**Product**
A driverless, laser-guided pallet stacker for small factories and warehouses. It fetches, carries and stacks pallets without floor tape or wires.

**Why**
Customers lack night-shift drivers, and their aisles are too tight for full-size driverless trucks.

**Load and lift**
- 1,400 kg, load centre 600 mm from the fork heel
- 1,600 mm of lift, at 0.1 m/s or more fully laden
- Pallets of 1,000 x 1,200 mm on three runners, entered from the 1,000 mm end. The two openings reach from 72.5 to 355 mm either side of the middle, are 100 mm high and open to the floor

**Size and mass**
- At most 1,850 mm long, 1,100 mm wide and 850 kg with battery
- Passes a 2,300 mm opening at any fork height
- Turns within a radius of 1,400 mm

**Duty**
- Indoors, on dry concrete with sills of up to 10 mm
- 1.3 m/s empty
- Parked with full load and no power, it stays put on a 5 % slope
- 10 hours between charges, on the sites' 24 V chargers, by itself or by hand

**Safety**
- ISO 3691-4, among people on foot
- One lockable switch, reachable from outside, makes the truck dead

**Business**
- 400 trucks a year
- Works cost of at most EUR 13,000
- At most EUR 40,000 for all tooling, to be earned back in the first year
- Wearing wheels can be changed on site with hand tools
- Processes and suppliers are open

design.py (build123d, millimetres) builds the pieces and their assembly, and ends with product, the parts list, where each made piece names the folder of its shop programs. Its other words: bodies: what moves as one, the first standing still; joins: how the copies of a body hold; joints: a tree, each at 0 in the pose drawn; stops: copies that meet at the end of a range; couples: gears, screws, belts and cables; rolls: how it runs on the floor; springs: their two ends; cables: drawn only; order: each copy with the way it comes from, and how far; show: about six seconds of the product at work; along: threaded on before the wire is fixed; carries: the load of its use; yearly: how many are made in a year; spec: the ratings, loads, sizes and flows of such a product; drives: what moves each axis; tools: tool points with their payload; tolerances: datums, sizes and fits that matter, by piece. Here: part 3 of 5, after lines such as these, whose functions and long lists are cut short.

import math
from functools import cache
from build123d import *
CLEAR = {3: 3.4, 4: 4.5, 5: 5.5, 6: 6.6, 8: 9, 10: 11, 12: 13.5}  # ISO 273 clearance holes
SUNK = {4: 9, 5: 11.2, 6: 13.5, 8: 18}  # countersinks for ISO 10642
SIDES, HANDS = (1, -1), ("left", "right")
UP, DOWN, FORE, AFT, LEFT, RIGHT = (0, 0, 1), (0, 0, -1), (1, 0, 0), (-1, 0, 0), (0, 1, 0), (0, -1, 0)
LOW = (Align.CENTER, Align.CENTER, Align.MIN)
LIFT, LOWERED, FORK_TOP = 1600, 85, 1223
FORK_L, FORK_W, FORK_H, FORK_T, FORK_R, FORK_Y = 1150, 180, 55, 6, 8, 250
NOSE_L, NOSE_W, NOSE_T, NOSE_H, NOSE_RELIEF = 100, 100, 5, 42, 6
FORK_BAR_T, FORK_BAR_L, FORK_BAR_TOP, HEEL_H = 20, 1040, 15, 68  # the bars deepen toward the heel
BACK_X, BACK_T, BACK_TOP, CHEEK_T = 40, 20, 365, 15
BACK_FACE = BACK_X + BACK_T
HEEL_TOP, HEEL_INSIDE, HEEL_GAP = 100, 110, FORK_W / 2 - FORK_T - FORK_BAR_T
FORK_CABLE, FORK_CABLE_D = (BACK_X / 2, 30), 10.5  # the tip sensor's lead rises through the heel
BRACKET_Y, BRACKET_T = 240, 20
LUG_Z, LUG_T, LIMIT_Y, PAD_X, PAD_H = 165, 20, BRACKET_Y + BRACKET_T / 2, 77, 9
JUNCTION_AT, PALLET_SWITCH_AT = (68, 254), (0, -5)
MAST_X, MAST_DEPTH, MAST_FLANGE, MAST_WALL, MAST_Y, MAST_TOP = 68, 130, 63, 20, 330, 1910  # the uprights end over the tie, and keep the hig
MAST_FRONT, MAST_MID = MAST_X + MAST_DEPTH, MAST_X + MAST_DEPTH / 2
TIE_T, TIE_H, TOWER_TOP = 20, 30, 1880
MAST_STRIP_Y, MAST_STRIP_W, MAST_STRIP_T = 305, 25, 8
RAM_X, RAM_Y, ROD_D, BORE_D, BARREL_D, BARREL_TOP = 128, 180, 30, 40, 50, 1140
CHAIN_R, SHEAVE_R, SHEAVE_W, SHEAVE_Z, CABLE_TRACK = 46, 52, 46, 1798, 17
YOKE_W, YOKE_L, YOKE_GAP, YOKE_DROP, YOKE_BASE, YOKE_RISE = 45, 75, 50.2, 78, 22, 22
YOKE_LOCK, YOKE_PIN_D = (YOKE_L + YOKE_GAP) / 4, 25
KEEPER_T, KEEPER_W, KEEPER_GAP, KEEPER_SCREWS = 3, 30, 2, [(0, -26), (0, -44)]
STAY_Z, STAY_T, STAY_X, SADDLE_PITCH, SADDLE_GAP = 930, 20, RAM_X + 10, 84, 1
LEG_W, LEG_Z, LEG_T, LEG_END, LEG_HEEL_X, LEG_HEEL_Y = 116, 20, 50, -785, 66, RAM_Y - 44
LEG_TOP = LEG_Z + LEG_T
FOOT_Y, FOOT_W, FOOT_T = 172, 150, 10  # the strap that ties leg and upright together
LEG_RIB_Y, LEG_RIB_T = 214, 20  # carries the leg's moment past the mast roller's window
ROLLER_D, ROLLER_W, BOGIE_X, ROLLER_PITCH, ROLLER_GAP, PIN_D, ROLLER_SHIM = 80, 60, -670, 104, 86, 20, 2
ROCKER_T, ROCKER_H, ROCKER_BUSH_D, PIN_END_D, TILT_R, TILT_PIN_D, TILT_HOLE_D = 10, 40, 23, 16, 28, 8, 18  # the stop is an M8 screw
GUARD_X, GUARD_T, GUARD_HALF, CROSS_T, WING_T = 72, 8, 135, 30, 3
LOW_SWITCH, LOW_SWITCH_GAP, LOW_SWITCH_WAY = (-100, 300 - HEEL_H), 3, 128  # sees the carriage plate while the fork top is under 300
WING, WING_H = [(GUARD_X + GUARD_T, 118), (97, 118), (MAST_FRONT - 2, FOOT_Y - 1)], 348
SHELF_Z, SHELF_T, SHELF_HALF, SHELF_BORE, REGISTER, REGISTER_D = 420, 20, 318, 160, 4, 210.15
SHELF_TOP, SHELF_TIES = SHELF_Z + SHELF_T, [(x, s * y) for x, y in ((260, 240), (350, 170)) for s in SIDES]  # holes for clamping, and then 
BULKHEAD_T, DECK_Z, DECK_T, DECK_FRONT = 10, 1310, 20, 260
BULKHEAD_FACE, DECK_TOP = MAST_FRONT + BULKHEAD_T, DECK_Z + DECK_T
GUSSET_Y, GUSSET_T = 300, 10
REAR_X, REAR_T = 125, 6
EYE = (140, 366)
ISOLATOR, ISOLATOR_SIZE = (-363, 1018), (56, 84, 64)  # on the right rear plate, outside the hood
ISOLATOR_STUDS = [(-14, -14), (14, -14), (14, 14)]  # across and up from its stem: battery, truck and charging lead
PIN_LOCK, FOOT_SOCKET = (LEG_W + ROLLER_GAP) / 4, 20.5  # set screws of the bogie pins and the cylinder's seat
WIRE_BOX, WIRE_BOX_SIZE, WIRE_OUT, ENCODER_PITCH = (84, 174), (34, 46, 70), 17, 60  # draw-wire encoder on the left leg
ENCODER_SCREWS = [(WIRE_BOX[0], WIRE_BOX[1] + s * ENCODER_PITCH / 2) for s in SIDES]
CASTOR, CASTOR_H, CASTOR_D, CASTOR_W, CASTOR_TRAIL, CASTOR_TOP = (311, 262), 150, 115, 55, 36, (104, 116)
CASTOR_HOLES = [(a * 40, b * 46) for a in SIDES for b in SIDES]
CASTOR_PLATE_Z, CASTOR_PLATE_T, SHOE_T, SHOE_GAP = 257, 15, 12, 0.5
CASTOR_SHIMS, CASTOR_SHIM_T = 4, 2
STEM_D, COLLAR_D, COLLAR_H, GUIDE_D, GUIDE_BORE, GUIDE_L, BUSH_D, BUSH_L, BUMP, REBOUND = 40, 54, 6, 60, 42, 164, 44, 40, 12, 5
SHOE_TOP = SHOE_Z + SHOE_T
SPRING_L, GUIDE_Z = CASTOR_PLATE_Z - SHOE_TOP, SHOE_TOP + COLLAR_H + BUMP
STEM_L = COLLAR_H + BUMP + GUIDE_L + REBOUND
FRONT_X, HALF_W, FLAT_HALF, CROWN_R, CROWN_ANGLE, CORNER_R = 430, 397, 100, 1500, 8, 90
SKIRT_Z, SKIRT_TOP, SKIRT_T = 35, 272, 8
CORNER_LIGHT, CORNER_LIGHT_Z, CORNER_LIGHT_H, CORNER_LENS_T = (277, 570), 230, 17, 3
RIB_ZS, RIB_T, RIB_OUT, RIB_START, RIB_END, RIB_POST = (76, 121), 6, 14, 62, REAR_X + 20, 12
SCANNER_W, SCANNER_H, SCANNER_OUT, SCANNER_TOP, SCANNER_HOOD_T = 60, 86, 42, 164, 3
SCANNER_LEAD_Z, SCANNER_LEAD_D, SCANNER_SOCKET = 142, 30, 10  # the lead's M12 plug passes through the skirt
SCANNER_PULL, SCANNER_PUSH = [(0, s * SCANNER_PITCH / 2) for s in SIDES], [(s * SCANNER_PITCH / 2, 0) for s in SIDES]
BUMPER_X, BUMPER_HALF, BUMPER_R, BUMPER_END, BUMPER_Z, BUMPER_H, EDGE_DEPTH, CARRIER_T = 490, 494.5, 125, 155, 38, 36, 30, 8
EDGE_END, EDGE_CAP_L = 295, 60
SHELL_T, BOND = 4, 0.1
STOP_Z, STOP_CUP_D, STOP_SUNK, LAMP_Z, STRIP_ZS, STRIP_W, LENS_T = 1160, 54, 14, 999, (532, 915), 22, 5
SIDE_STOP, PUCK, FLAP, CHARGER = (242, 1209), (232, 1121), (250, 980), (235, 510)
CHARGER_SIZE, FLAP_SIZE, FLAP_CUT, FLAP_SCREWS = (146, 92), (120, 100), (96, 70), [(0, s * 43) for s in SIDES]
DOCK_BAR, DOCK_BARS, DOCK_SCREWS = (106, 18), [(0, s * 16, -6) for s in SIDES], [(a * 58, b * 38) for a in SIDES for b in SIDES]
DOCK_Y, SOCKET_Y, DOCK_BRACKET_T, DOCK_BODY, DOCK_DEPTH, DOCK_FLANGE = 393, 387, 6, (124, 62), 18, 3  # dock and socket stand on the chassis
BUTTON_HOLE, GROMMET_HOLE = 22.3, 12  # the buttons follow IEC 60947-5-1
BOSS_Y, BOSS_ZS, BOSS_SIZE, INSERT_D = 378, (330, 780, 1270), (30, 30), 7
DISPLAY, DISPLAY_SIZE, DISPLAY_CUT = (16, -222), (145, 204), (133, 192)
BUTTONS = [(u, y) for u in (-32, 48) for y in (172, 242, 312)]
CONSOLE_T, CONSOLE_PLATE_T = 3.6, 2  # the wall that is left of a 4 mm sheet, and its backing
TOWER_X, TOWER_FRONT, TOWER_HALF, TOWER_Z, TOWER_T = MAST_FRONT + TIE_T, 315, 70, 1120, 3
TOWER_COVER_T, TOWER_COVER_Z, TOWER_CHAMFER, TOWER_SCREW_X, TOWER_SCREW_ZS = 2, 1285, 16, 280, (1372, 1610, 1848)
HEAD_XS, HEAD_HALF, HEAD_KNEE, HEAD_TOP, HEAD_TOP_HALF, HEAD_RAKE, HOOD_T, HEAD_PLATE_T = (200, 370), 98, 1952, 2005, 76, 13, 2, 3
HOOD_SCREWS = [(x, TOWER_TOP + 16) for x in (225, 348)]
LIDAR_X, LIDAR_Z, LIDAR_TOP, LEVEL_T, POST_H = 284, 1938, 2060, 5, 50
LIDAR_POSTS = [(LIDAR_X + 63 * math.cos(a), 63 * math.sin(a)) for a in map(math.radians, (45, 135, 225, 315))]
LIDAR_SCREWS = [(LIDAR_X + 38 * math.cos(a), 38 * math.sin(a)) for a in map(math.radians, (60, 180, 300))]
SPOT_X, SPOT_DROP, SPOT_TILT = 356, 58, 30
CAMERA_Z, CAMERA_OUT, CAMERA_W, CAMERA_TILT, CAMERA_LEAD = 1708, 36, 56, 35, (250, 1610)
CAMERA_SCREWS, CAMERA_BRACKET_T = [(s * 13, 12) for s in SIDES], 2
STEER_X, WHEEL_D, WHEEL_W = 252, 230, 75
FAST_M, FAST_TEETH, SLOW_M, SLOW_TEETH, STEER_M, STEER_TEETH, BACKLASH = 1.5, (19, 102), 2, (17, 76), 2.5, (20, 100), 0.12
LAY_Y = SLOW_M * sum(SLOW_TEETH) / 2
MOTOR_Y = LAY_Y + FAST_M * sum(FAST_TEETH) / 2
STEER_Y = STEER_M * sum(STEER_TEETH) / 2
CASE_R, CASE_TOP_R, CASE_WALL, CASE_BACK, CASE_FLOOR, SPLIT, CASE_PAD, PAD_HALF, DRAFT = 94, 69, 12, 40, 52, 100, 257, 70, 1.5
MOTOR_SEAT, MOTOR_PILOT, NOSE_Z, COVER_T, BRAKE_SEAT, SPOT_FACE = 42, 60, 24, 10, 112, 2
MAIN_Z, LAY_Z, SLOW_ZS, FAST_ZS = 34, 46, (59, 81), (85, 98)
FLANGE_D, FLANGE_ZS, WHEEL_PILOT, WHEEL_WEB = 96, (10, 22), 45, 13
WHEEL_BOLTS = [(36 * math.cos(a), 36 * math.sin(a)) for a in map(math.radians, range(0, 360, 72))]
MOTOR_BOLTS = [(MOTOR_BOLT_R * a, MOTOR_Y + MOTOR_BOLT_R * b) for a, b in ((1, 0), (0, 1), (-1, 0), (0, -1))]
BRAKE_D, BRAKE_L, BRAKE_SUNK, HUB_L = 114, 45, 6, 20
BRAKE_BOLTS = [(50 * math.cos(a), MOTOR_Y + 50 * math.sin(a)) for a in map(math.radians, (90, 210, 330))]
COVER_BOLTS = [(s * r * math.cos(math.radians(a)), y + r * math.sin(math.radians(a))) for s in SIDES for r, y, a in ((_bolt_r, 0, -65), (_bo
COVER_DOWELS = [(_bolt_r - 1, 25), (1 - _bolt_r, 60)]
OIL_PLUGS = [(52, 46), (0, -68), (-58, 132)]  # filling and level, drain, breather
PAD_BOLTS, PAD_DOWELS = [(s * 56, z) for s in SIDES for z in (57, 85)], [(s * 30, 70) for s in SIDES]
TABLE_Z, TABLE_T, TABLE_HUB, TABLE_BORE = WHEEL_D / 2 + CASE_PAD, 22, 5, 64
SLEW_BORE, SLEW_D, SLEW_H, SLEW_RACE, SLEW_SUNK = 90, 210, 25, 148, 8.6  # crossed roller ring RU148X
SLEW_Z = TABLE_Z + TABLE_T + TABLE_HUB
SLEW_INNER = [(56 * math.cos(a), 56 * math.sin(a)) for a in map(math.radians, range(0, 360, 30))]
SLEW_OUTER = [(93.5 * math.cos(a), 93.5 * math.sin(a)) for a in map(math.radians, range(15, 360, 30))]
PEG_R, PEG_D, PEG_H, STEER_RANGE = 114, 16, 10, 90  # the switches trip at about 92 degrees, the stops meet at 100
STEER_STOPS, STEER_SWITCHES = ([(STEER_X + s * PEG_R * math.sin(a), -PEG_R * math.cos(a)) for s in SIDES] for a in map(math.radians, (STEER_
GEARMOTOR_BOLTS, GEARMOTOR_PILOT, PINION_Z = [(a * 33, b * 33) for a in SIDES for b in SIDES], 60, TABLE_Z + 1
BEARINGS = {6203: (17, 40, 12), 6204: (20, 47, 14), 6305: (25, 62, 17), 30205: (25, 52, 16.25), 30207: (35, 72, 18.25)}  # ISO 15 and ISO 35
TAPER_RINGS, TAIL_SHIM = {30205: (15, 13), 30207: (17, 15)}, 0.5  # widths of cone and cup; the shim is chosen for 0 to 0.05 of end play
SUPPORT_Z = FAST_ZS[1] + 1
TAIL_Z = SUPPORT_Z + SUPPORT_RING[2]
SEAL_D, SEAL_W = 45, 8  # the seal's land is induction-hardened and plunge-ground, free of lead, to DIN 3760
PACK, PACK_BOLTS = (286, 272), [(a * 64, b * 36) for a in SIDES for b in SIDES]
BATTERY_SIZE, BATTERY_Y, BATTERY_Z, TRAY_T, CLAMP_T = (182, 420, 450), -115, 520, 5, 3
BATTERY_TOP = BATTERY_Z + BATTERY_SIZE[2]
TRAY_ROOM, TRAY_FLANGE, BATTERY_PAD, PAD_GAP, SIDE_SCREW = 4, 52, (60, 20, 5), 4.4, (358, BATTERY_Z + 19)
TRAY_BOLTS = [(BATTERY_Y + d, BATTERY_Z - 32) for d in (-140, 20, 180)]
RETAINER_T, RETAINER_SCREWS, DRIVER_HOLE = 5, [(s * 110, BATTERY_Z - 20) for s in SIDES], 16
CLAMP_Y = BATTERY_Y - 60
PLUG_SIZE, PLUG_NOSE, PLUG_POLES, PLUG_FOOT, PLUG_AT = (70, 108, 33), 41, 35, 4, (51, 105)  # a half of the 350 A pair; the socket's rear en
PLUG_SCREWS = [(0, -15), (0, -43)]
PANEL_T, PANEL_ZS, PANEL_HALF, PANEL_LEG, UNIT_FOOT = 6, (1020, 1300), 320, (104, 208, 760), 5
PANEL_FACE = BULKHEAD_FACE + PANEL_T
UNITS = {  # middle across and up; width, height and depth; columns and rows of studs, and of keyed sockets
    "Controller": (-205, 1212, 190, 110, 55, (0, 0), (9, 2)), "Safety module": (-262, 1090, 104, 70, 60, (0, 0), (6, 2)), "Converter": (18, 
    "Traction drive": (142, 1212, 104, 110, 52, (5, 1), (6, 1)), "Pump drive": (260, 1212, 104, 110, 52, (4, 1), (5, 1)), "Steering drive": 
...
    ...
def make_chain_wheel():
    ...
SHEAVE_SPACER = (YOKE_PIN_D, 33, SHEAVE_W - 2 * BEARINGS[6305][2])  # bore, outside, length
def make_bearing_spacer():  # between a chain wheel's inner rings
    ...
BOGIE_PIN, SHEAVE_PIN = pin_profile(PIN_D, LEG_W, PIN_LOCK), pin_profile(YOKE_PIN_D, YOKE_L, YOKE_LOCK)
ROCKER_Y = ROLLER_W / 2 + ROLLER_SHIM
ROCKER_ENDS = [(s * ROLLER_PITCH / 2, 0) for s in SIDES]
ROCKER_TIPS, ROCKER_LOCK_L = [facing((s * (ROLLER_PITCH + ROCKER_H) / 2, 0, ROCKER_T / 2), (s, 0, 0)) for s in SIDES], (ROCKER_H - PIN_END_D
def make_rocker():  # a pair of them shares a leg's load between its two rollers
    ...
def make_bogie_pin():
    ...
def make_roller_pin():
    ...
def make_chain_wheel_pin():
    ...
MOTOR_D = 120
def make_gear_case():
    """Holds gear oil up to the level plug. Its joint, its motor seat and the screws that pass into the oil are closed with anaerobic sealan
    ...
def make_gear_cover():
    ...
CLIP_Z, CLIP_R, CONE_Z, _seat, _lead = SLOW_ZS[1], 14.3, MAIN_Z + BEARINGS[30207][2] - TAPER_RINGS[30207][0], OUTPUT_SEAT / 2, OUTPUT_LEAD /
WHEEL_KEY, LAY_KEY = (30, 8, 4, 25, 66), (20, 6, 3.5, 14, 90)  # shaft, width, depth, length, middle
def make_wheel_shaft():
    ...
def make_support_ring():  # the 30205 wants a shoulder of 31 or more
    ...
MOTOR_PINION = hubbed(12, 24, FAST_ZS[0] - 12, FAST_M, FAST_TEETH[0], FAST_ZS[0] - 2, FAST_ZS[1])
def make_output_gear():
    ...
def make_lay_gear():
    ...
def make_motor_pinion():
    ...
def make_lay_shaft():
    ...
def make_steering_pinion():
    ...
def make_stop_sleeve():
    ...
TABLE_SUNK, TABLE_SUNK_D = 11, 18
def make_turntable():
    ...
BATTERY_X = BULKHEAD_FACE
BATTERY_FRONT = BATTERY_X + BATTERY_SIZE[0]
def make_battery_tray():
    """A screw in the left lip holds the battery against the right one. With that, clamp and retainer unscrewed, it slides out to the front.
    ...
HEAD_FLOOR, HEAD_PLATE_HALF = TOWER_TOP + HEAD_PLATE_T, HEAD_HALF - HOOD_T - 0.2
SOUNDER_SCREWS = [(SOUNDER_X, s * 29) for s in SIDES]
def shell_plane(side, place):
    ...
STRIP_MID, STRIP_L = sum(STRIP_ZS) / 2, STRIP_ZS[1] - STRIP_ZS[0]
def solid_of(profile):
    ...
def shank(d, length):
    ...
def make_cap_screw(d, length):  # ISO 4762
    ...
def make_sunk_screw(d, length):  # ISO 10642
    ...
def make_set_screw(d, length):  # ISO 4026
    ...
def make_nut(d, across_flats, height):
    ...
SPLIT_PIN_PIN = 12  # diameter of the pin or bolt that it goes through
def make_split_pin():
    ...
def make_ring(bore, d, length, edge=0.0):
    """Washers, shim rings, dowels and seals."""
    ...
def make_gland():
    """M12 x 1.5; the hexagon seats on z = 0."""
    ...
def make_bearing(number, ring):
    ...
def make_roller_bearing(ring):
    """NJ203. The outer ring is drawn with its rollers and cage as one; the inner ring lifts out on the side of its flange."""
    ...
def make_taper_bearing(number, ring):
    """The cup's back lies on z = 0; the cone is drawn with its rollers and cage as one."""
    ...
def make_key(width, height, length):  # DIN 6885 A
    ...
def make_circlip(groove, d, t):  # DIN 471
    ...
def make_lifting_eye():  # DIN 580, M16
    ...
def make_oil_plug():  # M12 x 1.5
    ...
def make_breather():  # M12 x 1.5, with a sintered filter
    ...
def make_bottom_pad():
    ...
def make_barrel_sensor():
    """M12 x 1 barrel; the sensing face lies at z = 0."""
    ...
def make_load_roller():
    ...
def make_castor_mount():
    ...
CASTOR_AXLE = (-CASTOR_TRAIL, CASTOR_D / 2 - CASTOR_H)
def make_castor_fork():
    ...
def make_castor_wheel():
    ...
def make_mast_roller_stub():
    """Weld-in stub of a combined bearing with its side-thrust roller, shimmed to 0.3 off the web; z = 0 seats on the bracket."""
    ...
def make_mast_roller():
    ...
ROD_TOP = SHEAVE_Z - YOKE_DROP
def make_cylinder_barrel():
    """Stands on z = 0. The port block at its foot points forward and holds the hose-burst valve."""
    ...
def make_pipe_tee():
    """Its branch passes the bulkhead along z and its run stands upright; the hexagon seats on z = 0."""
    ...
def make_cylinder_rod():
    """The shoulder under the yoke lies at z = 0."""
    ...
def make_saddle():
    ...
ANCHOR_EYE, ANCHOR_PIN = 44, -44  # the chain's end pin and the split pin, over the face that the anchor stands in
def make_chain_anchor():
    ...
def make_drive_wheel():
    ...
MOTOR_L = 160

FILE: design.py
@cache
def make_traction_motor():
    """Stator, end shields, encoder cap and terminal box; the flange lies on z = 0."""
    r = MOTOR_D / 2
    with BuildPart() as motor:
        add(solid_of([(9.55, 4), (MOTOR_PILOT / 2 - 0.5, 4), (MOTOR_PILOT / 2, 3.5), (MOTOR_PILOT / 2, 0), (r, 0), (r, -18), (r - 3, -20), (r - 3, 20 - MOTOR_L), (r, 18 - MOTOR_L), (r, -MOTOR_L, 4), (30, -MOTOR_L), (30, -MOTOR_L - 20, 3),
                      (0, -MOTOR_L - 20), (0, -MOTOR_L + 4), (9.55, -MOTOR_L + 4), (9.55, 22 - MOTOR_L), (36.5, 22 - MOTOR_L), (36.5, -22), (9.55, -22)]))
        with Locations((r + 8, 10, -MOTOR_SEAT - 55)):
            Box(32, 50, 70)
        holes([(x, y - MOTOR_Y) for x, y in MOTOR_BOLTS], 6, depth=14)
    return motor.part


@cache
def make_traction_rotor():
    """Drawn across the gearbox, with the keys and circlip grooves of pinion and brake hub."""
    rear, pinion, end = MOTOR_SEAT - MOTOR_L, MOTOR_PINION[1][1], BRAKE_SEAT + HUB_L
    with BuildPart() as rotor:
        add(solid_of([(0, rear + 5), (9.5, rear + 5), (9.5, rear + 26), (36, rear + 26), (36, MOTOR_SEAT - 26), (9.5, MOTOR_SEAT - 26), (9.5, pinion), (6, pinion),
                      *[p for z in (FAST_ZS[1], end) for p in ((6, z), (5.75, z), (5.75, z + 1.1), (6, z + 1.1))], (6, end + 3), (5.5, end + 3.5), (0, end + 3.5)]))
        for z, length in ((pinion + 12.5, 22), (end - 10, 18)):
            extrude(key_seat(12, 4, 2.5, length, z), amount=4)
    return rotor.part


@cache
def make_brake_body():
    r, bolts = BRAKE_D / 2, [(x, y - MOTOR_Y) for x, y in BRAKE_BOLTS]
    with BuildPart() as brake:
        add(solid_of([(44.5, 0), (r, 0), (r, 13), (r - 1, 13), (r - 1, 14), (r, 14), (r, BRAKE_L - 2), (r - 2, BRAKE_L), (16, BRAKE_L), (16, 7.2), (44.5, 7.2)]))
        holes(bolts, CLEAR[5])
        holes(bolts, 9.5, Plane.XY.offset(BRAKE_L), BRAKE_SUNK)
    return brake.part


@cache
def make_brake_disc():
    with BuildPart() as disc:
        add(solid_of([(0, 0.1), (44, 0.1), (44, 7.1), (15, 7.1), (15, HUB_L), (0, HUB_L)]))
        keyed_bore(12)
    return disc.part


@cache
def make_slewing_outer():
    p, h = SLEW_RACE / 2 + 0.25, SLEW_H / 2
    with BuildPart() as ring:
        add(solid_of([(p, 0), *ring_profile(0, SLEW_D, 0, SLEW_H, 1)[1:-1], (p, SLEW_H), (p, h + 7), (p + 7, h), (p, h - 7)]))
        holes(SLEW_OUTER, CLEAR[8])
        holes(SLEW_OUTER, 14, Plane.XY.offset(SLEW_SUNK), SLEW_SUNK)
    return ring.part


@cache
def make_slewing_inner():
    p, h = SLEW_RACE / 2, SLEW_H / 2
    with BuildPart() as ring:
        add(solid_of([(SLEW_BORE / 2, 0), (p - 0.25, 0), (p - 0.25, h - 7), (p + 0.15, h - 7), (p + 7.15, h), (p + 0.15, h + 7), (p - 0.25, h + 7), (p - 0.25, SLEW_H), (SLEW_BORE / 2, SLEW_H)]))
        holes(SLEW_INNER, CLEAR[8])
        holes(SLEW_INNER, 14, Plane.XY.offset(SLEW_H), SLEW_SUNK)
    return ring.part


GEARMOTOR_H = 235


@cache
def make_steering_motor():
    """Planetary reducer, servo motor and absolute encoder; the flange lies on z = 0."""
    with BuildPart() as motor:
        extrude(pad(82, 82, 6), amount=10)
        add(solid_of([(0, -6), (GEARMOTOR_PILOT / 2 - 0.5, -6), (GEARMOTOR_PILOT / 2, -5.5), (GEARMOTOR_PILOT / 2, 5), (39, 5), (39, 90), (28, 96), (28, GEARMOTOR_H, 4), (0, GEARMOTOR_H)]))
        extrude(Pos(0, 0, 96) * pad(60, 60, 10), amount=110)
        holes([(0, 0)], 26.1, Plane.XY.offset(50), 60)
        holes(GEARMOTOR_BOLTS, CLEAR[6], Plane.XY.offset(10), 10)
    return motor.part


@cache
def make_steering_shaft():
    """Output shaft with its key; z = 0 is the pinion's underside."""
    with BuildPart() as shaft:
        add(solid_of([(0, 0.5), (9.5, 0.5), (10, 1), (10, TABLE_T), (13, TABLE_T), (13, SHELF_TOP + 49.9 - PINION_Z), (0, SHELF_TOP + 49.9 - PINION_Z)]))
        extrude(key_seat(20, 6, 3.5, 18, 11.5), amount=6)
        holes([(0, 0)], 8, Plane.XY.offset(18), 18)
    return shaft.part


MANIFOLD_Z = PIPE_HOLE[1] - SHELF_TOP


@cache
def make_power_pack():
    """Tank, manifold with valves, and pump motor, standing on z = 0."""
    with BuildPart() as pack:
        extrude(pad(150, 92, 10), amount=6)
        add(solid_of([(0, 3), (65, 3), (65, MANIFOLD_Z - 30, 12), (45, MANIFOLD_Z - 30), (45, MANIFOLD_Z + 30), (57, MANIFOLD_Z + 30), (57, MANIFOLD_Z + 205, 10), (0, MANIFOLD_Z + 205)]))
        with Locations((0, 0, MANIFOLD_Z)):
            Box(100, 100, 60)
        with Locations(Location((PACK_PORT[0], PACK_PORT[1] + 7, MANIFOLD_Z), (90, 0, 0))):
            Cylinder(8.3, 14)  # G3/8 pressure port
        with Locations(Location((70, 0, MANIFOLD_Z), (0, 90, 0))):
            Cylinder(18, 46)  # coil of the lowering valve
        with Locations(*[(20, s * 20, MANIFOLD_Z + 205) for s in SIDES]):
            Cylinder(7, 24)  # motor terminals
        holes(PACK_BOLTS, CLEAR[8], Plane.XY.offset(6), 6)
    return pack.part


POLES = [(PLUG_AT[0] + s * PLUG_POLES / 2, PLUG_AT[1] + 88) for s in (-1, 1)]  # plus and minus
LID_SCREWS = [(PLUG_AT[0] + a, PLUG_AT[1] + b) for a, b in PLUG_SCREWS]


@cache
def make_battery():
    with BuildPart() as battery:
        Box(*BATTERY_SIZE, align=LOW)
        chamfer(battery.edges(), 6)
        with Locations(*[(x, y, BATTERY_SIZE[2]) for x, y in POLES]):
            Cylinder(8, 2 * PLUG_FOOT + PLUG_SIZE[2] + 8)
        holes(LID_SCREWS, 6, Plane.XY.offset(BATTERY_SIZE[2]), 12)
        front, grip = BATTERY_SIZE[0] / 2, BATTERY_SIZE[2] / 2
        handle = rounded([(front + 1, grip), (front - 28, grip), (front - 28, grip + 55), (front - 6, grip + 55), (front - 6, grip + 32), (front + 1, grip + 32)], 0)
        for s in SIDES:  # recessed handles
            extrude(Plane.XZ.offset(s * 120) * handle, amount=55, both=True, mode=Mode.SUBTRACT)
    return battery.part


@cache
def make_battery_socket():
    """From its rear end along -y. The plug's nose enters it, and the contact springs latch there."""
    width, length, height = PLUG_SIZE
    with BuildPart() as socket:
        extrude(Plane.XZ * pad(width, height, 3), amount=length)
        with Locations((0, -2, -height / 2)):
            Box(width - 10, 54, PLUG_FOOT, align=(Align.CENTER, Align.MAX, Align.MAX))
        add(PLUG_MATED * make_battery_plug(), mode=Mode.SUBTRACT)
        holes(PLUG_SCREWS, CLEAR[6])
    return socket.part


PLUG_MATED = Pos(0, PLUG_NOSE - 2 * PLUG_SIZE[1]) * Rot(0, 0, 180)


@cache
def make_battery_plug():
    width, length, height = PLUG_SIZE
    with BuildPart() as plug:
        extrude(Plane.XZ * pad(width, height, 3), amount=length - PLUG_NOSE)
        extrude(Plane.XZ * pad(width - 6, height - 6, 2), amount=length)
        with Locations((0, 10 - length, 0)):
            Box(width - 20, 3, height - 5)  # latch
    return plug.part


@cache
def make_isolator():
    """The switch behind its panel, from z = 0 down, with three studs for ring lugs; its y axis points down in the truck."""
    width, height, depth = ISOLATOR_SIZE
    with BuildPart() as switch:
        extrude(pad(width, height, 8), amount=-depth)
        with Locations(*[(y, -z, -depth) for y, z in ISOLATOR_STUDS]):
            Cylinder(6, 28)
        holes([(0, 0)], 22, depth=15)
    return switch.part


@cache
def make_isolator_handle():
    with BuildPart() as handle:
        add(solid_of([*panel_stem(), (18, 0), (18, 8, 2), (0, 8)]))
        extrude(Plane.YZ * rounded([(-24, 6), (24, 6), (24, 24), (-24, 24)], 4), amount=5, both=True)
        holes([(15, 16)], 7, Plane.YZ)  # for a padlock
    return handle.part


@cache
def make_battery_pad():
    with BuildPart() as cushion:
        Box(*BATTERY_PAD, align=LOW)
    return cushion.part


@cache
def make_grommet(wall):
    """For a 12 mm hole; the panel reaches from z = 0 down."""
    return solid_of([(4, 2), (8, 2, 0.8), (8, 0), (GROMMET_HOLE / 2, 0), (GROMMET_HOLE / 2, -wall), (6.7, -wall), (5.5, -wall - 2.5), (4, -wall - 2.5)])


def housing(width, height, depth, *rows):
    """The case of an electric unit with its studs and sockets; it lies on z = 0."""
    studs, sockets = terminals(width, height, depth, *rows)
    with BuildPart(mode=Mode.PRIVATE) as case:
        extrude(pad(width, height, 5), amount=depth)
        if height > 100:
            with Locations((0, height / 5, depth)):
                with GridLocations(9, 0, int(width / 9) - 2, 1):
                    Box(4, height / 2, 8, mode=Mode.SUBTRACT)  # cooling fins
        for x, y in studs:
            with Locations((x, y, depth)):
                Cylinder(6, 14, align=LOW)  # stud for a ring lug, under its cap
        for x, y in sockets:
            with Locations((x, y, depth)):
                Box(13, 14, 6)
    return case.part


@cache
def make_unit(name):
    width, height = UNITS[name][2:4]
    with BuildPart() as unit:
        extrude(pad(width, height + 26, 4), amount=UNIT_FOOT)
        add(housing(*UNITS[name][2:]))
        holes(unit_holes(name), CLEAR[4])
    return unit.part

@cache
def make_hood_box():
    return housing(*HOOD_BOX)


@cache
def make_wire_encoder():
    depth, width, height = WIRE_BOX_SIZE
    with BuildPart() as encoder:
        Box(depth, ENCODER_PITCH + 12, 4, align=LOW)
        extrude(Plane.YZ * rounded([(-width / 2, 2, 0), (width / 2, 2, 0), (width / 2, height), (-width / 2, height)], 6), amount=depth / 2, both=True)
        with Locations((0, -WIRE_OUT, height)):
            Cylinder(4, 24)
        holes([(0, s * ENCODER_PITCH / 2) for s in SIDES], CLEAR[6])
    return encoder.part


@cache
def make_junction_box():
    with BuildPart() as box:
        Box(30, 74, 5, align=LOW)
        Box(30, 48, 26, align=LOW)
        holes(JUNCTION_HOLES, CLEAR[5])
    return box.part


@cache
def make_pallet_switch():
    with BuildPart() as switch:
        Box(86, 36, 5, align=LOW)
        Box(56, 36, 34, align=LOW)
        add(solid_of([(0, 30), (6, 30), (6, BACK_X + 10), (24, BACK_X + 10), (24, BACK_X + 15, 2), (0, BACK_X + 15)]))  # 15 proud of the cheeks
        holes(SWITCH_HOLES, CLEAR[5])
    return switch.part


@cache
def make_safety_edge():
    r = BUMPER_R - EDGE_DEPTH
    with BuildPart() as edge:
        with BuildLine() as path:
            FilletPolyline(*[(max(x, EDGE_END), y, BUMPER_MID) for x, y in BUMPER_PATH], radius=r)
        with BuildSketch(Plane((EDGE_END, CARRIER_Y, BUMPER_MID), LEFT, FORE)):
            add(rounded(both_ways([(0, BUMPER_H / 2 - 1, 0), (EDGE_DEPTH, BUMPER_H / 2 - 1, 15)]), 0))
        sweep(path=path.line)
    return edge.part


@cache
def make_edge_cap():
    """Lies on the carrier with z pointing out."""
    with BuildPart() as cap:
        extrude(Plane.YZ * rounded([(s * BUMPER_H / 2, z, r) for s in SIDES for z, r in ((0, 0), (EDGE_DEPTH, 14))[::s]], 0), amount=EDGE_CAP_L / 2, both=True)
    return cap.part


@cache
def make_corner_scanner():
    """Hangs head down from z = 0, with its socket toward the skirt."""
    r = SCANNER_W / 2
    with BuildPart() as scanner:
        extrude(pad(SCANNER_W, SCANNER_W, 6), amount=-42)
        add(solid_of([(0, -40), (r - 2, -40), (r - 2, -44), (r - 7, 6 - SCANNER_H), (r - 5, 6 - SCANNER_H), (r - 5, -SCANNER_H, 2), (0, -SCANNER_H)]))
        with Locations(Location((-r, 0, SCANNER_LEAD_Z - SCANNER_TOP), (0, 90, 0))):
            Cylinder(6, 2 * SCANNER_SOCKET)
        holes(SCANNER_PULL, 4, depth=9)
    return scanner.part


@cache
def make_corner_led():
    with BuildPart() as led:
        add(wrapped(light_outline(*CORNER_LIGHT, 24), SKIRT_T, 4))
    return led.part


@cache
def make_strip_led():
    with BuildPart() as led:
        extrude(pad(40, STRIP_L + 20, 4), amount=-10)
    return led.part


LIDAR_H, LIDAR_BODY = LIDAR_TOP - LIDAR_Z, HEAD_TOP - HOOD_T - 4 - LIDAR_Z


@cache
def make_lidar():
    with BuildPart() as lidar:
        add(solid_of([(0, 0), (52, 0), (52, 30), (50, 32), (50, LIDAR_BODY, 8), (37, LIDAR_BODY), (37, LIDAR_BODY + 10), (0, LIDAR_BODY + 10)]))
        holes([(x - LIDAR_X, y) for x, y in LIDAR_SCREWS], 5, Plane.XY.offset(10), 10)
    return lidar.part


@cache
def make_lidar_window():
    return solid_of([(0, LIDAR_BODY + 10), (32, LIDAR_BODY + 10), (35, LIDAR_H - 14), (41, LIDAR_H - 12), (41, LIDAR_H, 3), (0, LIDAR_H)])


@cache
def make_aerial():
    return solid_of([*shank(8, 8), (4, 0), (10, 0), (10, 10), (8, 13), (7.5, 48, 5), (0, 48)])


@cache
def make_sounder():
    with BuildPart() as sounder:
        Box(20, 70, 3, align=LOW)
        with Locations(Location((-8, 0, 23), (0, 90, 0))):
            Cylinder(23, 36)
        with Locations(Location((10, 0, 23), (0, 90, 0))):
            Cylinder(17, 8, mode=Mode.SUBTRACT)
        holes([(0, y) for _, y in SOUNDER_SCREWS], CLEAR[4])
    return sounder.part


SPOT_AIM = Location((0, 0, -SPOT_DROP), (0, 90 + SPOT_TILT, 0))


@cache
def make_spot_lamp():
    """The lamp on its stem, hanging from z = 0."""
    with BuildPart() as lamp:
        add(SPOT_AIM * solid_of([(0, -26), (20, -26), (27, -8), (27, 16), (30, 16), (30, 24), (0, 24)]))
        with Locations((0, 0, -20)):
            Cylinder(7, 40)
        holes([(0, 0)], 6, depth=12)
    return lamp.part


@cache
def make_spot_lens():
    return solid_of([(0, 24), (25, 24), (20, 29, 10), (0, 31)])


@cache
def make_camera():
    with BuildPart() as camera:
        extrude(Plane.XZ * rounded([(-18, -20), (30, -20), (30, 20), (-18, 20)], 5), amount=CAMERA_W / 2, both=True)
        with Locations(*[Location((30, s * 13, 0), (0, 90, 0)) for s in SIDES]):
            Cylinder(9, 5)
        for s in SIDES:
            holes([(0, 0)], 4, Plane(facing((0, s * CAMERA_W / 2, 0), (0, s, 0))), 9)
    return camera.part


def panel_stem():
    return [(0, -16), (11, -16), (11, 0)]


@cache
def make_stop_button():
    return solid_of([*panel_stem(), (14.7, 0), (14.7, 11), (9, 11), (9, 15), (20, 15, 1.5), (20, 31, 9), (0, 31)])


@cache
def make_push_button():
    return solid_of([*panel_stem(), (14.7, 0), (14.7, 11, 2), (11, 11), (11, 9.5), (0, 10)])


@cache
def make_selector():
    with BuildPart() as selector:
        add(make_push_button())
        with Locations((0, 0, 9)):
            Box(22, 6, 16, align=LOW)
    return selector.part


@cache
def make_dome(d, height):
    """Round panel lamp, or the radio's puck."""
    return solid_of([*panel_stem(), (d / 2, 0), (d / 2, height, 0.7 * height), (0, height)])


@cache
def make_contact_block():
    """Ring nut and contacts behind a panel, from z = 0 down."""
    with BuildPart() as block:
        add(solid_of([(0, 0), (14.5, 0), (14.5, -18), (0, -18)]))
        with Locations((0, 0, -29)):
            Box(38, 22, 24)
        holes([(0, 0)], 22, depth=15)
    return block.part


@cache
def make_ring_nut():
    return solid_of(ring_profile(22, 30, -6, 0))


@cache
def make_display():
    with BuildPart() as display:
        extrude(pad(*DISPLAY_SIZE, 8), amount=8)
        chamfer(display.faces().sort_by(Axis.Z)[-1].edges(), 2)
        extrude(pad(DISPLAY_CUT[0] - 1, DISPLAY_CUT[1] - 1, 4), amount=-28)
        with Locations((-3, 0, 8)):
            Box(96, 158, 5, mode=Mode.SUBTRACT)
    return display.part


@cache
def make_display_clamp():
    with BuildPart() as clamp:
        extrude(pad(DISPLAY_CUT[0] + 12, DISPLAY_CUT[1] + 12, 6), amount=-8)
        extrude(pad(DISPLAY_CUT[0] - 1, DISPLAY_CUT[1] - 1, 4), amount=-8, mode=Mode.SUBTRACT)
    return clamp.part


@cache
def make_display_glass():
    with BuildPart() as glass:
        with Locations((-3, 0, 5.5)):
            Box(96, 158, 1.5, align=LOW)
    return glass.part


def charger_case():
    """Flange and body of the dock or the socket; z = 0 seats on the bracket."""
    with BuildPart(mode=Mode.PRIVATE) as case:
        extrude(pad(CHARGER_SIZE[0] + 10, CHARGER_SIZE[1] + 10, 18), amount=DOCK_FLANGE)
        extrude(pad(*DOCK_BODY, 8), amount=-DOCK_DEPTH)
        with Locations(*[(x, y, DOCK_FLANGE) for x, y in DOCK_SCREWS]):
            CounterSinkHole(CLEAR[4] / 2, SUNK[4] / 2, DOCK_FLANGE + 1, 90)
    return case.part


@cache
def make_charging_dock():
    """The contact bars are moulded into its floor."""
    with BuildPart() as dock:
        add(charger_case())
        extrude(Pos(0, 0, DOCK_BARS[0][2]) * pad(DOCK_BODY[0] - 8, DOCK_BODY[1] - 6, 5), amount=20, mode=Mode.SUBTRACT)
        with Locations(*DOCK_BARS):
            add(make_charging_bar(), mode=Mode.SUBTRACT)
    return dock.part


@cache
def make_charging_bar():
    length, width = DOCK_BAR
    with BuildPart() as bar:
        extrude(pad(length, width, 3), amount=6)
        extrude(pad(length - 16, 6, 2), amount=-6)
        extrude(Pos(0, 0, -4) * pad(length - 10, 12, 2), amount=-2)
    return bar.part


@cache
def make_charging_socket():
    """Socket for the hand charger, with two shrouded poles and a pilot contact."""
    middle = CHARGER[0] - FLAP[0]
    with BuildPart() as socket:
        add(charger_case())
        holes([(middle + s * 16, 0) for s in SIDES], 11, Plane.XY.offset(DOCK_FLANGE), DOCK_DEPTH)
        holes([(middle, 14)], 5, Plane.XY.offset(DOCK_FLANGE), DOCK_DEPTH)
    return socket.part


@cache
def make_charging_flap():
    width, height = FLAP_CUT
    with BuildPart() as flap:
        extrude(pad(*FLAP_SIZE, 8), amount=2.5)
        extrude(pad(width - 0.6, height - 0.6, 5), amount=-SHELL_T)
        with BuildSketch(Plane.XY.offset(2.5)):  # the seam round its lid
            RectangleRounded(width - 4, height - 4, 5)
            RectangleRounded(width - 6, height - 6, 4, mode=Mode.SUBTRACT)
        extrude(amount=-1, mode=Mode.SUBTRACT)
        holes(FLAP_SCREWS, CLEAR[4])
    return flap.part


SEAL_L = HALF_W - TOWER_HALF - 40


@cache
def make_console_seal():
    with BuildPart() as seal:
        Box(10, SEAL_L, 16, align=LOW)  # the console's edge sinks 3.5 to 6 into it
    return seal.part


# ------------------------------------------------------------------ where things stand
def on(place, points, z=0.0, flip=False):
    """Places of screws at points of a face."""
    return [place * Pos(*p, z) * Rot(180 * flip, 0, 0) for p in points]


def pair(axes, half, width):
    """Places of two rings on each axis, their outer faces half from its middle."""
    return [axis * Pos(0, 0, z) for axis in axes for z in (-half, half - width)]


WORLD = Location()
CLOCK = Rot(0, 0, 90)  # keys and first teeth point up
WHEEL_AXIS, LAY_AXIS, MOTOR_AXIS = (GEARBOX * Pos(0, y) * CLOCK for y in (0, LAY_Y, MOTOR_Y))
STEER_AXIS, TAIL_CUP = Pos(STEER_X, 0, 0), WHEEL_AXIS * Pos(0, 0, TAIL_Z + BEARINGS[30205][2])
PINION = Pos(STEER_X, STEER_Y, PINION_Z) * Rot(0, 0, 180 / STEER_TEETH[0])
PEGS = [STEER_AXIS * Pos(0, -PEG_R, TABLE_Z + TABLE_T), *on(WORLD, STEER_STOPS, SHELF_Z, True)]
CASTORS = [Pos(CASTOR[0], s * CASTOR[1], CASTOR_H) for s in SIDES]
SHOES, GUIDES = ([Pos(CASTOR[0], s * CASTOR[1], z) for s in SIDES] for z in (SHOE_TOP, GUIDE_Z))
BOGIES = [facing((BOGIE_X, s * FORK_Y, ROLLER_D / 2), (0, s, 0)) for s in SIDES]
ROCKERS = pair(BOGIES, ROCKER_Y + ROCKER_T, ROCKER_T)
ROLLERS = [place for bogie in BOGIES for place in on(bogie, ROCKER_ENDS)]
SHEAVES = [facing((RAM_X, s * RAM_Y, SHEAVE_Z), LEFT) for s in SIDES]
KEEPERS = [Pos(RAM_X, s * RAM_Y, SHEAVE_Z) * Rot(0, 0, 90 + 90 * s) for s in SIDES]
STUB_SEATS = [facing((x, s * (BRACKET_Y + BRACKET_T), FORK_TOP + z), (0, s, 0)) for s in SIDES for x, z in STUBS]
ANCHORS = [*[Pos(RAM_X + CHAIN_R, s * RAM_Y, STAY_Z + STAY_T) for s in SIDES], *[Pos(WIRE_X, s * RAM_Y, FORK_TOP + LUG_Z + LUG_T) for s in SIDES]]
JUNCTION, PALLET_SWITCH = (facing((BACK_X, y, FORK_TOP + z), AFT) for y, z in (JUNCTION_AT, PALLET_SWITCH_AT))
TIP_Z = FORK_TOP - FORK_T - NOSE_H
BOSSES = [across(REAR_X + REAR_T, s * BOSS_Y, z) for s in SIDES for z in BOSS_ZS]
STOP_SEATS = [Location(on_skin(0, STOP_Z, STOP_SUNK)), *[Location(shell_plane(s, SIDE_STOP)) for s in SIDES]]
BUTTON_SEATS = [CONSOLE * Pos(*p, CONSOLE_FACE) for p in BUTTONS]
BLOCK_SEATS = [STOP_SEATS[0] * Pos(0, 0, -3), *[p * Pos(0, 0, -SHELL_T) for p in STOP_SEATS[1:]]]
CONSOLE_BACK = -CONSOLE_T - CONSOLE_PLATE_T
DOME_SEATS = [Location(on_skin(0, LAMP_Z)), Location(shell_plane(1, PUCK))]
SOCKET, DOCK = (Location(Plane((CHARGER[0], s * y, z), (-s, 0, 0), (0, s, 0))) for s, y, z in ((1, SOCKET_Y, FLAP[1]), (-1, DOCK_Y, CHARGER[1])))
FLAP_SEAT, SCREEN = Location(shell_plane(1, FLAP)), CONSOLE * Pos(*DISPLAY, CONSOLE_FACE)
HOOD_BOX_SEAT = Location(Plane((FRONT_X - SHELL_T, 0, HOOD_BOX_Z), RIGHT, AFT))
RETAINER = across(BATTERY_FRONT + PAD_GAP, BATTERY_Y)
LIGHT_SIDES = [WORLD, Pos(0, 0, 2 * CORNER_LIGHT_Z) * Rot(180, 0, 0)]
BOARD_SEAT = across(PANEL_FACE + BOARD_POST, *BOARD)
CAMERA = Pos(TOWER_FRONT + CAMERA_OUT, 0, CAMERA_Z)
BATTERY = Pos(BATTERY_X + BATTERY_SIZE[0] / 2, BATTERY_Y, BATTERY_Z)
BATTERY_PADS = [facing((BATTERY_FRONT + PAD_GAP, y, z), AFT) for y, z in ((CLAMP_Y, BATTERY_TOP - 20), *[(BATTERY_Y + d, BATTERY_Z + 18) for d, _ in RETAINER_SCREWS])]
BATTERY_SOCKET = BATTERY * Pos(*PLUG_AT, BATTERY_SIZE[2] + PLUG_FOOT + PLUG_SIZE[2] / 2)
BATTERY_PLUG = BATTERY_SOCKET * PLUG_MATED
ISOLATOR_SEAT = facing((REAR_X, *ISOLATOR), AFT)
HEELS = [across(0, FORK_Y), Location(Plane((BACK_X, -FORK_Y, 0), RIGHT, AFT))]
RIB_POSTS = [place * flat(RIB_ZS[0] + RIB_T) for s in SIDES for place in (Pos(FRONT_X + RIB_OUT - RIB_POST / 2, s * (RIB_START + RIB_T / 2)), Pos(RIB_END + RIB_T / 2, s * (HALF_W + RIB_OUT - RIB_POST / 2)) * Rot(0, 0, 90))]
M5_NUTS = [*[facing((TOWER_SCREW_X, s * (TOWER_HALF - TOWER_T), z), (0, -s, 0)) for s in SIDES for z in TOWER_SCREW_ZS], *on(WORLD, LIDAR_POSTS, TOWER_TOP, True)]
M4_NUTS = [*[facing((x, s * (HEAD_PLATE_HALF - HEAD_PLATE_T), z), (0, -s, 0)) for s in SIDES for x, z in HOOD_SCREWS], *on(WORLD, SOUNDER_SCREWS, TOWER_TOP, True),
           *on(across(TOWER_FRONT - TOWER_COVER_T, 0, CAMERA_Z), CAMERA_SCREWS, 0, True)]
GLANDS = [*on(across(BULKHEAD_FACE), BULKHEAD_GLANDS), *on(CARRIAGE * across(BACK_X), CARRIAGE_GLANDS, 0, True), *[CARRIAGE * Pos(FORK_CABLE[0], s * (FORK_Y - FORK_CABLE[1]), HEEL_TOP) for s in SIDES]]
SENSOR_Z, LIMIT_X = TABLE_Z + 44, FLAG_X + 2
SENSOR_NUTS = [*[facing((NOSE_T - FORK_L, s * FORK_Y, TIP_Z + NOSE_H / 2), FORE) for s in SIDES], *on(WORLD, STEER_SWITCHES, SHELF_TOP), facing((MAST_FRONT + TIE_T, LIMIT_Y, TOWER_TOP - TIE_H / 2), FORE),
               facing((GUARD_X + GUARD_T, *LOW_SWITCH), FORE)]


def keyed(axis, d, width, depth, length, z):
    return axis * Location(Plane((d / 2 - depth, 0, z), UP, FORE))


def unit(name):
    return across(PANEL_FACE, *UNITS[name][:2]) * make_unit(name)


if __name__ == "__main__":
    assembly = Compound(children=[
        flat(LEG_Z) * make_left_leg(),  # Left leg-1
        flat(LEG_Z) * make_right_leg(),  # Right leg-1
        Pos(GUARD_X + CROSS_T / 2, 0, LEG_Z + 5) * make_cross_tie(),  # Cross tie-1
        *[Pos(MAST_MID, s * MAST_Y, LEG_TOP) * Rot(0, 0, 90 + 90 * s) * make_upright() for s in SIDES],  # Mast upright
        *[Pos(MAST_FRONT + FOOT_T / 2, s * (FOOT_Y + FOOT_W / 2), LEG_Z) * make_mast_foot() for s in SIDES],  # Mast foot
        *[along(s, LEG_RIB_Y, LEG_RIB_T) * make_leg_rib() for s in SIDES],  # Leg rib
        *[Pos(MAST_FRONT + MAST_STRIP_T / 2, s * MAST_STRIP_Y, DECK_TOP) * make_mast_strip() for s in SIDES],  # Mast strip
        across(MAST_FRONT, 0, TOWER_TOP - TIE_H / 2) * make_top_tie(),  # Top tie-1
        across(GUARD_X) * make_drive_guard(),  # Drive guard-1
        *[level(s, SHELF_Z - WING_H, WING_H) * make_guard_wing() for s in SIDES],  # Guard wing
        *[level(s, CASTOR_PLATE_Z, CASTOR_PLATE_T) * make_castor_plate() for s in SIDES],  # Castor plate
        *[place * make_castor_guide() for place in GUIDES],  # Castor guide
        *[along(s, GUSSET_Y, GUSSET_T) * make_gusset() for s in SIDES],  # Shelf gusset
        flat(SHELF_Z) * make_drive_shelf(),  # Drive shelf-1
        across(MAST_FRONT) * make_bulkhead(),  # Bulkhead-1
        *[Pos(0, s * RAM_Y, STAY_Z) * make_cylinder_stay() for s in SIDES],  # Cylinder stay
        across(REAR_X) * make_rear_plate(),  # Rear plate-1
        Location(Plane((REAR_X + REAR_T, 0, 0), RIGHT, AFT)) * make_isolator_plate(),  # Isolator plate-1
        *[Pos(CHARGER[0], 0, 0) * along(s, y - DOCK_BRACKET_T, DOCK_BRACKET_T, z) * make_charger_bracket() for s, y, z in ((1, SOCKET_Y, FLAP[1]), (-1, DOCK_Y, CHARGER[1]))],  # Charger bracket
        flat(DECK_Z) * make_top_deck(),  # Top deck-1
        across(BULKHEAD_FACE) * make_tower_pad(),  # Tower pad-1
        WORLD * make_skirt(),  # Skirt-1
        *[level(s, RIB_ZS[0], RIB_T) * make_scanner_guard() for s in SIDES],  # Scanner guard
        *[level(s, RIB_ZS[1], RIB_T) * make_scanner_seat() for s in SIDES],  # Scanner seat
        *[place * make_rib_post() for place in RIB_POSTS],  # Rib post
        *[Pos(EYE[0], s * EYE[1], DECK_TOP) * Rot(0, 0, 30) * make_lifting_eye() for s in SIDES],  # Lifting eye

        *[place * make_load_roller() for place in ROLLERS],  # Load roller
        *[place * make_bearing(6204, "outer") for place in pair(ROLLERS, ROLLER_W / 2, 14)],  # Roller bearing outer
        *[place * make_bearing(6204, "inner") for place in pair(ROLLERS, ROLLER_W / 2, 14)],  # Roller bearing inner
        *[place * make_ring(PIN_D, 28, ROLLER_SHIM) for place in pair(ROLLERS, ROCKER_Y, ROLLER_SHIM)],  # Roller shim
        *[place * make_roller_pin() for place in ROLLERS],  # Roller pin
        *[place * make_rocker() for place in ROCKERS],  # Rocker
        *[place * make_ring(PIN_D, ROCKER_BUSH_D, ROCKER_T, 0.5) for place in ROCKERS],  # Rocker bush
        *[rocker * place * make_set_screw(5, ROCKER_LOCK_L) for rocker in ROCKERS[1::2] for place in ROCKER_TIPS],  # Rocker set screw, thread lock
        *[place * make_bogie_pin() for place in BOGIES],  # Bogie pin
        *[place * Pos(TILT_R, 0, LEG_W / 2) * make_sunk_screw(TILT_PIN_D, 25) for place in BOGIES],  # Bogie stop screw, thread lock
        *[Pos(BOGIE_X, s * (FORK_Y + PIN_LOCK), ROLLER_D / 2 + BOGIE_PIN[4][0] + 16) * make_set_screw(6, 16) for s in SIDES],  # Roller set screw, thread lock
        *[place * make_ring(STEM_D, BUSH_D, BUSH_L, 0.5) for guide in GUIDES for place in (guide, guide * flat(GUIDE_L - BUSH_L))],  # Castor bush
        *[place * flat(-SHOE_T) * make_castor_shoe() for place in SHOES],  # Castor shoe
        *[place * flat(k * CASTOR_SHIM_T) * make_castor_shim() for place in CASTORS for k in range(CASTOR_SHIMS)],  # Castor shim
        *[place * make_castor_stem() for place in SHOES],  # Castor stem
        *[place * make_castor_spring() for place in SHOES],  # Castor spring
        *[place * flat(STEM_L) * make_ring(17, 50, 3) for place in SHOES],  # Stem washer
        *[place * flat(STEM_L + 3) * make_cap_screw(16, 30) for place in SHOES],  # Stem screw, thread lock
        *[place * make_castor_mount() for place in CASTORS],  # Castor mount
        *[place * make_castor_fork() for place in CASTORS],  # Castor fork
        *[place * facing((CASTOR_AXLE[0], 0, CASTOR_AXLE[1]), LEFT) * make_castor_wheel() for place in CASTORS],  # Castor wheel
        *[place * make_cap_screw(8, 25) for castor in CASTORS for place in on(castor, CASTOR_HOLES, -6, True)],  # Castor screw, thread lock

        GEARBOX * make_gear_case(),  # Gear case-1
        GEARBOX * Pos(0, 0, SPLIT) * make_gear_cover(),  # Gear cover-1
        *[place * make_cap_screw(6, 20) for place in on(GEARBOX, COVER_BOLTS, SPLIT + COVER_T - SPOT_FACE)],  # Gear cover screw
        *[place * make_ring(0, 6, 20, 0.8) for place in on(GEARBOX, COVER_DOWELS, SPLIT - 11)],  # Gear cover dowel
        *[place * make_oil_plug() for place in on(GEARBOX, OIL_PLUGS[:2], SPLIT + COVER_T - SPOT_FACE)],  # Oil plug
        GEARBOX * Pos(*OIL_PLUGS[2], SPLIT + COVER_T - SPOT_FACE) * make_breather(),  # Breather-1
        WHEEL_AXIS * make_wheel_shaft(),  # Wheel shaft-1
        WHEEL_AXIS * make_output_gear(),  # Output gear-1
        keyed(WHEEL_AXIS, *WHEEL_KEY) * make_key(8, 7, 25),  # Output key-1
        WHEEL_AXIS * Pos(0, 0, CLIP_Z + 0.05) * make_circlip(2 * CLIP_R, 36, 1.5),  # Output circlip-1
        WHEEL_AXIS * Pos(0, 0, NOSE_Z) * make_ring(SEAL_D, 62, SEAL_W, 0.5),  # Wheel seal-1
        WHEEL_AXIS * Pos(0, 0, MAIN_Z) * make_taper_bearing(30207, "outer"),  # Main bearing outer-1
        WHEEL_AXIS * Pos(0, 0, MAIN_Z) * make_taper_bearing(30207, "inner"),  # Main bearing inner-1
        WHEEL_AXIS * Pos(0, 0, SUPPORT_Z) * make_support_ring(),  # Support ring-1
        TAIL_CUP * Rot(180, 0, 0) * make_taper_bearing(30205, "outer"),  # Tail bearing outer-1
        TAIL_CUP * Rot(180, 0, 0) * make_taper_bearing(30205, "inner"),  # Tail bearing inner-1
        TAIL_CUP * make_ring(42, 51.9, TAIL_SHIM),  # Tail shim-1
        WHEEL_AXIS * make_drive_wheel(),  # Drive wheel-1
        *[place * make_cap_screw(10, 25) for place in on(WHEEL_AXIS, WHEEL_BOLTS, FLANGE_ZS[0] - WHEEL_WEB, True)],  # Wheel screw, thread lock
        LAY_AXIS * make_lay_shaft(),  # Lay shaft-1
        LAY_AXIS * make_lay_gear(),  # Lay gear-1
        keyed(LAY_AXIS, *LAY_KEY) * make_key(6, 6, 14),  # Lay key-1
        LAY_AXIS * Pos(0, 0, FAST_ZS[1]) * make_ring(17, 24, 2),  # Lay shim-1
        LAY_AXIS * Pos(0, 0, SPLIT) * make_bearing(6203, "outer"),  # Lay bearing outer-1
        LAY_AXIS * Pos(0, 0, SPLIT) * make_bearing(6203, "inner"),  # Lay bearing inner-1
        LAY_AXIS * Pos(0, 0, LAY_Z) * make_roller_bearing("outer"),  # Pinion bearing outer-1
        LAY_AXIS * Pos(0, 0, LAY_Z) * make_roller_bearing("inner"),  # Pinion bearing inner-1

        GEARBOX * Pos(0, MOTOR_Y, MOTOR_SEAT) * make_traction_motor(),  # Traction motor-1
        MOTOR_AXIS * make_traction_rotor(),  # Traction rotor-1
        *[place * make_cap_screw(6, 20) for place in on(GEARBOX, MOTOR_BOLTS, CASE_FLOOR - SPOT_FACE)],  # Motor screw, thread lock
        MOTOR_AXIS * make_motor_pinion(),  # Motor pinion-1
        *[MOTOR_AXIS * Pos(0, 0, z + 0.05) * make_circlip(11.5, 17, 1) for z in (FAST_ZS[1], BRAKE_SEAT + HUB_L)],  # Motor circlip
        MOTOR_AXIS * Pos(0, 0, SPLIT + 3) * make_ring(12, 22, 7, 0.5),  # Motor seal-1
        GEARBOX * Pos(0, MOTOR_Y, BRAKE_SEAT) * make_brake_body(),  # Brake body-1
        MOTOR_AXIS * Pos(0, 0, BRAKE_SEAT) * make_brake_disc(),  # Brake disc-1
        *[place * make_cap_screw(5, 50) for place in on(GEARBOX, BRAKE_BOLTS, BRAKE_SEAT + BRAKE_L - BRAKE_SUNK)],  # Brake screw, thread lock

        STEER_AXIS * flat(TABLE_Z) * make_turntable(),  # Turntable gear-1
        *[place * make_cap_screw(10, 30) for place in on(STEER_AXIS, PAD_BOLTS, TABLE_Z + TABLE_T - TABLE_SUNK)],  # Turntable screw, thread lock
        *[place * make_ring(0, 8, 24, 0.8) for place in on(STEER_AXIS, PAD_DOWELS, TABLE_Z - 11)],  # Turntable dowel
        *[place * make_stop_sleeve() for place in PEGS],  # Stop sleeve
        *[place * Pos(0, 0, PEG_H) * make_cap_screw(10, 30) for place in PEGS],  # Steering stop screw, thread lock
        STEER_AXIS * flat(SLEW_Z) * make_slewing_outer(),  # Slewing bearing outer-1
        STEER_AXIS * flat(SLEW_Z) * make_slewing_inner(),  # Slewing bearing inner-1
        *[place * make_cap_screw(8, 35) for place in on(STEER_AXIS, SLEW_INNER, SLEW_Z + SLEW_H - SLEW_SUNK)],  # Slewing screw, thread lock
        *[place * make_cap_screw(8, 30) for place in on(STEER_AXIS, SLEW_OUTER, SLEW_Z + SLEW_SUNK, True)],  # Outer ring screw, thread lock
        Pos(STEER_X, STEER_Y, SHELF_TOP) * make_steering_motor(),  # Steering motor-1
        PINION * make_steering_shaft(),  # Steering motor shaft-1
        PINION * make_steering_pinion(),  # Steering pinion-1
        PINION * Pos(0, 0, -2) * make_ring(8.4, 24, 2),  # Pinion washer-1
        PINION * Pos(0, 0, -2) * Rot(180, 0, 0) * make_cap_screw(8, 16),  # Pinion screw, thread lock-1
        *[place * make_cap_screw(6, 20) for place in on(Pos(STEER_X, STEER_Y), GEARMOTOR_BOLTS, SHELF_TOP + 10)],  # Steering motor screw
        *[place * make_barrel_sensor() for place in (*on(WORLD, STEER_SWITCHES, SENSOR_Z), facing((LIMIT_X, LIMIT_Y, TOWER_TOP - TIE_H / 2), FORE))],  # Limit switch
        facing((BACK_FACE + LOW_SWITCH_GAP, *LOW_SWITCH), FORE) * make_barrel_sensor(),  # Forks-low sensor-1

        *[CARRIAGE * Pos(0, s * FORK_Y) * make_fork() for s in SIDES],  # Fork
        *[CARRIAGE * along(s, y, FORK_BAR_T) * make_fork_bar() for s in SIDES for y in (FORK_Y - FORK_W / 2 + FORK_T, FORK_Y + FORK_W / 2 - FORK_T - FORK_BAR_T)],  # Fork bar
        *[CARRIAGE * Pos(0, s * FORK_Y) * place * make_sunk_screw(5, 16) for s in SIDES for place in FORK_SCREW_SEATS],  # Fork screw
        *[Pos(-FORK_L, s * FORK_Y, TIP_Z) * make_fork_nose() for s in SIDES],  # Fork nose
        CARRIAGE * across(BACK_X) * make_carriage_plate(),  # Carriage plate-1
        *[CARRIAGE * along(s, FORK_Y + FORK_W / 2, CHEEK_T) * make_cheek() for s in SIDES],  # Carriage cheek
        *[CARRIAGE * place * make_fork_heel() for place in HEELS],  # Fork heel
        *[CARRIAGE * along(s, BRACKET_Y, BRACKET_T) * make_roller_bracket() for s in SIDES],  # Roller bracket
        *[level(s, FORK_TOP + LUG_Z, LUG_T) * make_chain_lug() for s in SIDES],  # Chain lug
        *[place * make_mast_roller_stub() for place in STUB_SEATS],  # Mast roller stub
        *[place * make_mast_roller() for place in STUB_SEATS],  # Mast roller
        *[facing((-FORK_L, s * FORK_Y, TIP_Z + NOSE_H / 2), FORE) * make_barrel_sensor() for s in SIDES],  # Fork tip sensor
        *[place * make_nut(12, 18, 6) for place in SENSOR_NUTS],  # Sensor nut
        *[place * make_gland() for place in GLANDS],  # Cable gland
        JUNCTION * make_junction_box(),  # Junction box-1
        PALLET_SWITCH * make_pallet_switch(),  # Pallet switch-1
        *[place * make_cap_screw(5, 25) for place in (*on(JUNCTION, JUNCTION_HOLES, 5), *on(PALLET_SWITCH, SWITCH_HOLES, 5))],  # Carriage screw

        *[Pos(PAD_X, s * LIMIT_Y, LEG_TOP) * make_bottom_pad() for s in SIDES],  # Bottom pad
        facing((MAST_FRONT, -LIMIT_Y, TOWER_TOP - TIE_H / 2), AFT) * make_cap_screw(10, 20),  # Top stop screw, thread lock-1
        *[Pos(RAM_X, s * RAM_Y, LEG_TOP) * make_cylinder_barrel() for s in SIDES],  # Cylinder barrel
        *[Pos(RAM_X, s * RAM_Y, ROD_TOP) * make_cylinder_rod() for s in SIDES],  # Cylinder rod
        *[Pos(RAM_X, s * RAM_Y, STAY_Z) * make_saddle() for s in SIDES],  # Cylinder saddle
        *[facing((STAY_X - SADDLE_GAP - 3, s * RAM_Y + k * SADDLE_PITCH / 2, STAY_Z + STAY_T / 2), AFT) * make_cap_screw(8, 16) for s in SIDES for k in SIDES],  # Saddle screw, thread lock
        *[Pos(RAM_X, s * RAM_Y, SHEAVE_Z) * make_yoke() for s in SIDES],  # Yoke
        *[place * make_chain_wheel() for place in SHEAVES],  # Chain wheel
        *[place * make_bearing(6305, "outer") for place in pair(SHEAVES, SHEAVE_W / 2, BEARINGS[6305][2])],  # Chain wheel bearing outer
        *[place * make_bearing(6305, "inner") for place in pair(SHEAVES, SHEAVE_W / 2, BEARINGS[6305][2])],  # Chain wheel bearing inner
        *[place * make_ring(YOKE_PIN_D, 35, 2) for place in pair(SHEAVES, SHEAVE_W / 2 + 2, 2)],  # Chain wheel shim
        *[place * Pos(0, 0, -SHEAVE_SPACER[2] / 2) * make_bearing_spacer() for place in SHEAVES],  # Bearing spacer
        *[place * make_chain_wheel_pin() for place in SHEAVES],  # Chain wheel pin
        *[Pos(RAM_X, s * RAM_Y + YOKE_LOCK, SHEAVE_Z + SHEAVE_PIN[4][0] + 10) * make_set_screw(6, 10) for s in SIDES],  # Yoke set screw, thread lock
        *[place * make_chain_keeper() for place in KEEPERS],  # Chain keeper
        *[place * facing((x, YOKE_L / 2 + KEEPER_T, z), LEFT) * make_cap_screw(6, 12) for place in KEEPERS for x, z in KEEPER_SCREWS],  # Keeper screw, thread lock
        *[place * make_chain_anchor() for place in ANCHORS],  # Chain anchor
        *[place * Pos(0, 0, z) * make_nut(12, 18, 10.8) for place in ANCHORS for z in (0, -STAY_T - 10.8)],  # Anchor nut
        *[place * facing((0, SPLIT_PIN_PIN / 2, ANCHOR_PIN), LEFT) * make_split_pin() for place in ANCHORS],  # Split pin
        across(MAST_FRONT, *PIPE_HOLE) * make_pipe_tee(),  # Pipe tee-1
        across(BULKHEAD_FACE, *PIPE_HOLE) * make_nut(TEE_D, 24, 6),  # Tee nut-1
        Pos(*WIRE_BOX, LEG_TOP) * make_wire_encoder(),  # Height encoder-1
        *[place * make_cap_screw(6, 16) for place in on(WORLD, ENCODER_SCREWS, LEG_TOP + 4)],  # Encoder screw, thread lock
        Pos(*PACK, SHELF_TOP) * make_power_pack(),  # Power pack-1
        *[place * make_cap_screw(8, 20) for place in on(Pos(*PACK), PACK_BOLTS, SHELF_TOP + 6)],  # Power pack screw, thread lock

        Pos(0, BATTERY_Y) * make_battery_tray(),  # Battery tray-1
        *[place * make_cap_screw(8, 16) for place in on(across(BULKHEAD_FACE), TRAY_BOLTS, TRAY_T)],  # Tray screw, thread lock
        BATTERY * make_battery(),  # Battery-1
        BATTERY_SOCKET * make_battery_socket(),  # Battery socket-1
        *[place * make_cap_screw(6, 45) for place in on(BATTERY_SOCKET, PLUG_SCREWS, PLUG_SIZE[2] / 2)],  # Socket screw, nylon patch
        BATTERY_PLUG * make_battery_plug(),  # Battery plug-1
        ISOLATOR_SEAT * Pos(0, 0, -REAR_T) * make_isolator(),  # Battery isolator-1
        ISOLATOR_SEAT * make_isolator_handle(),  # Isolator handle-1
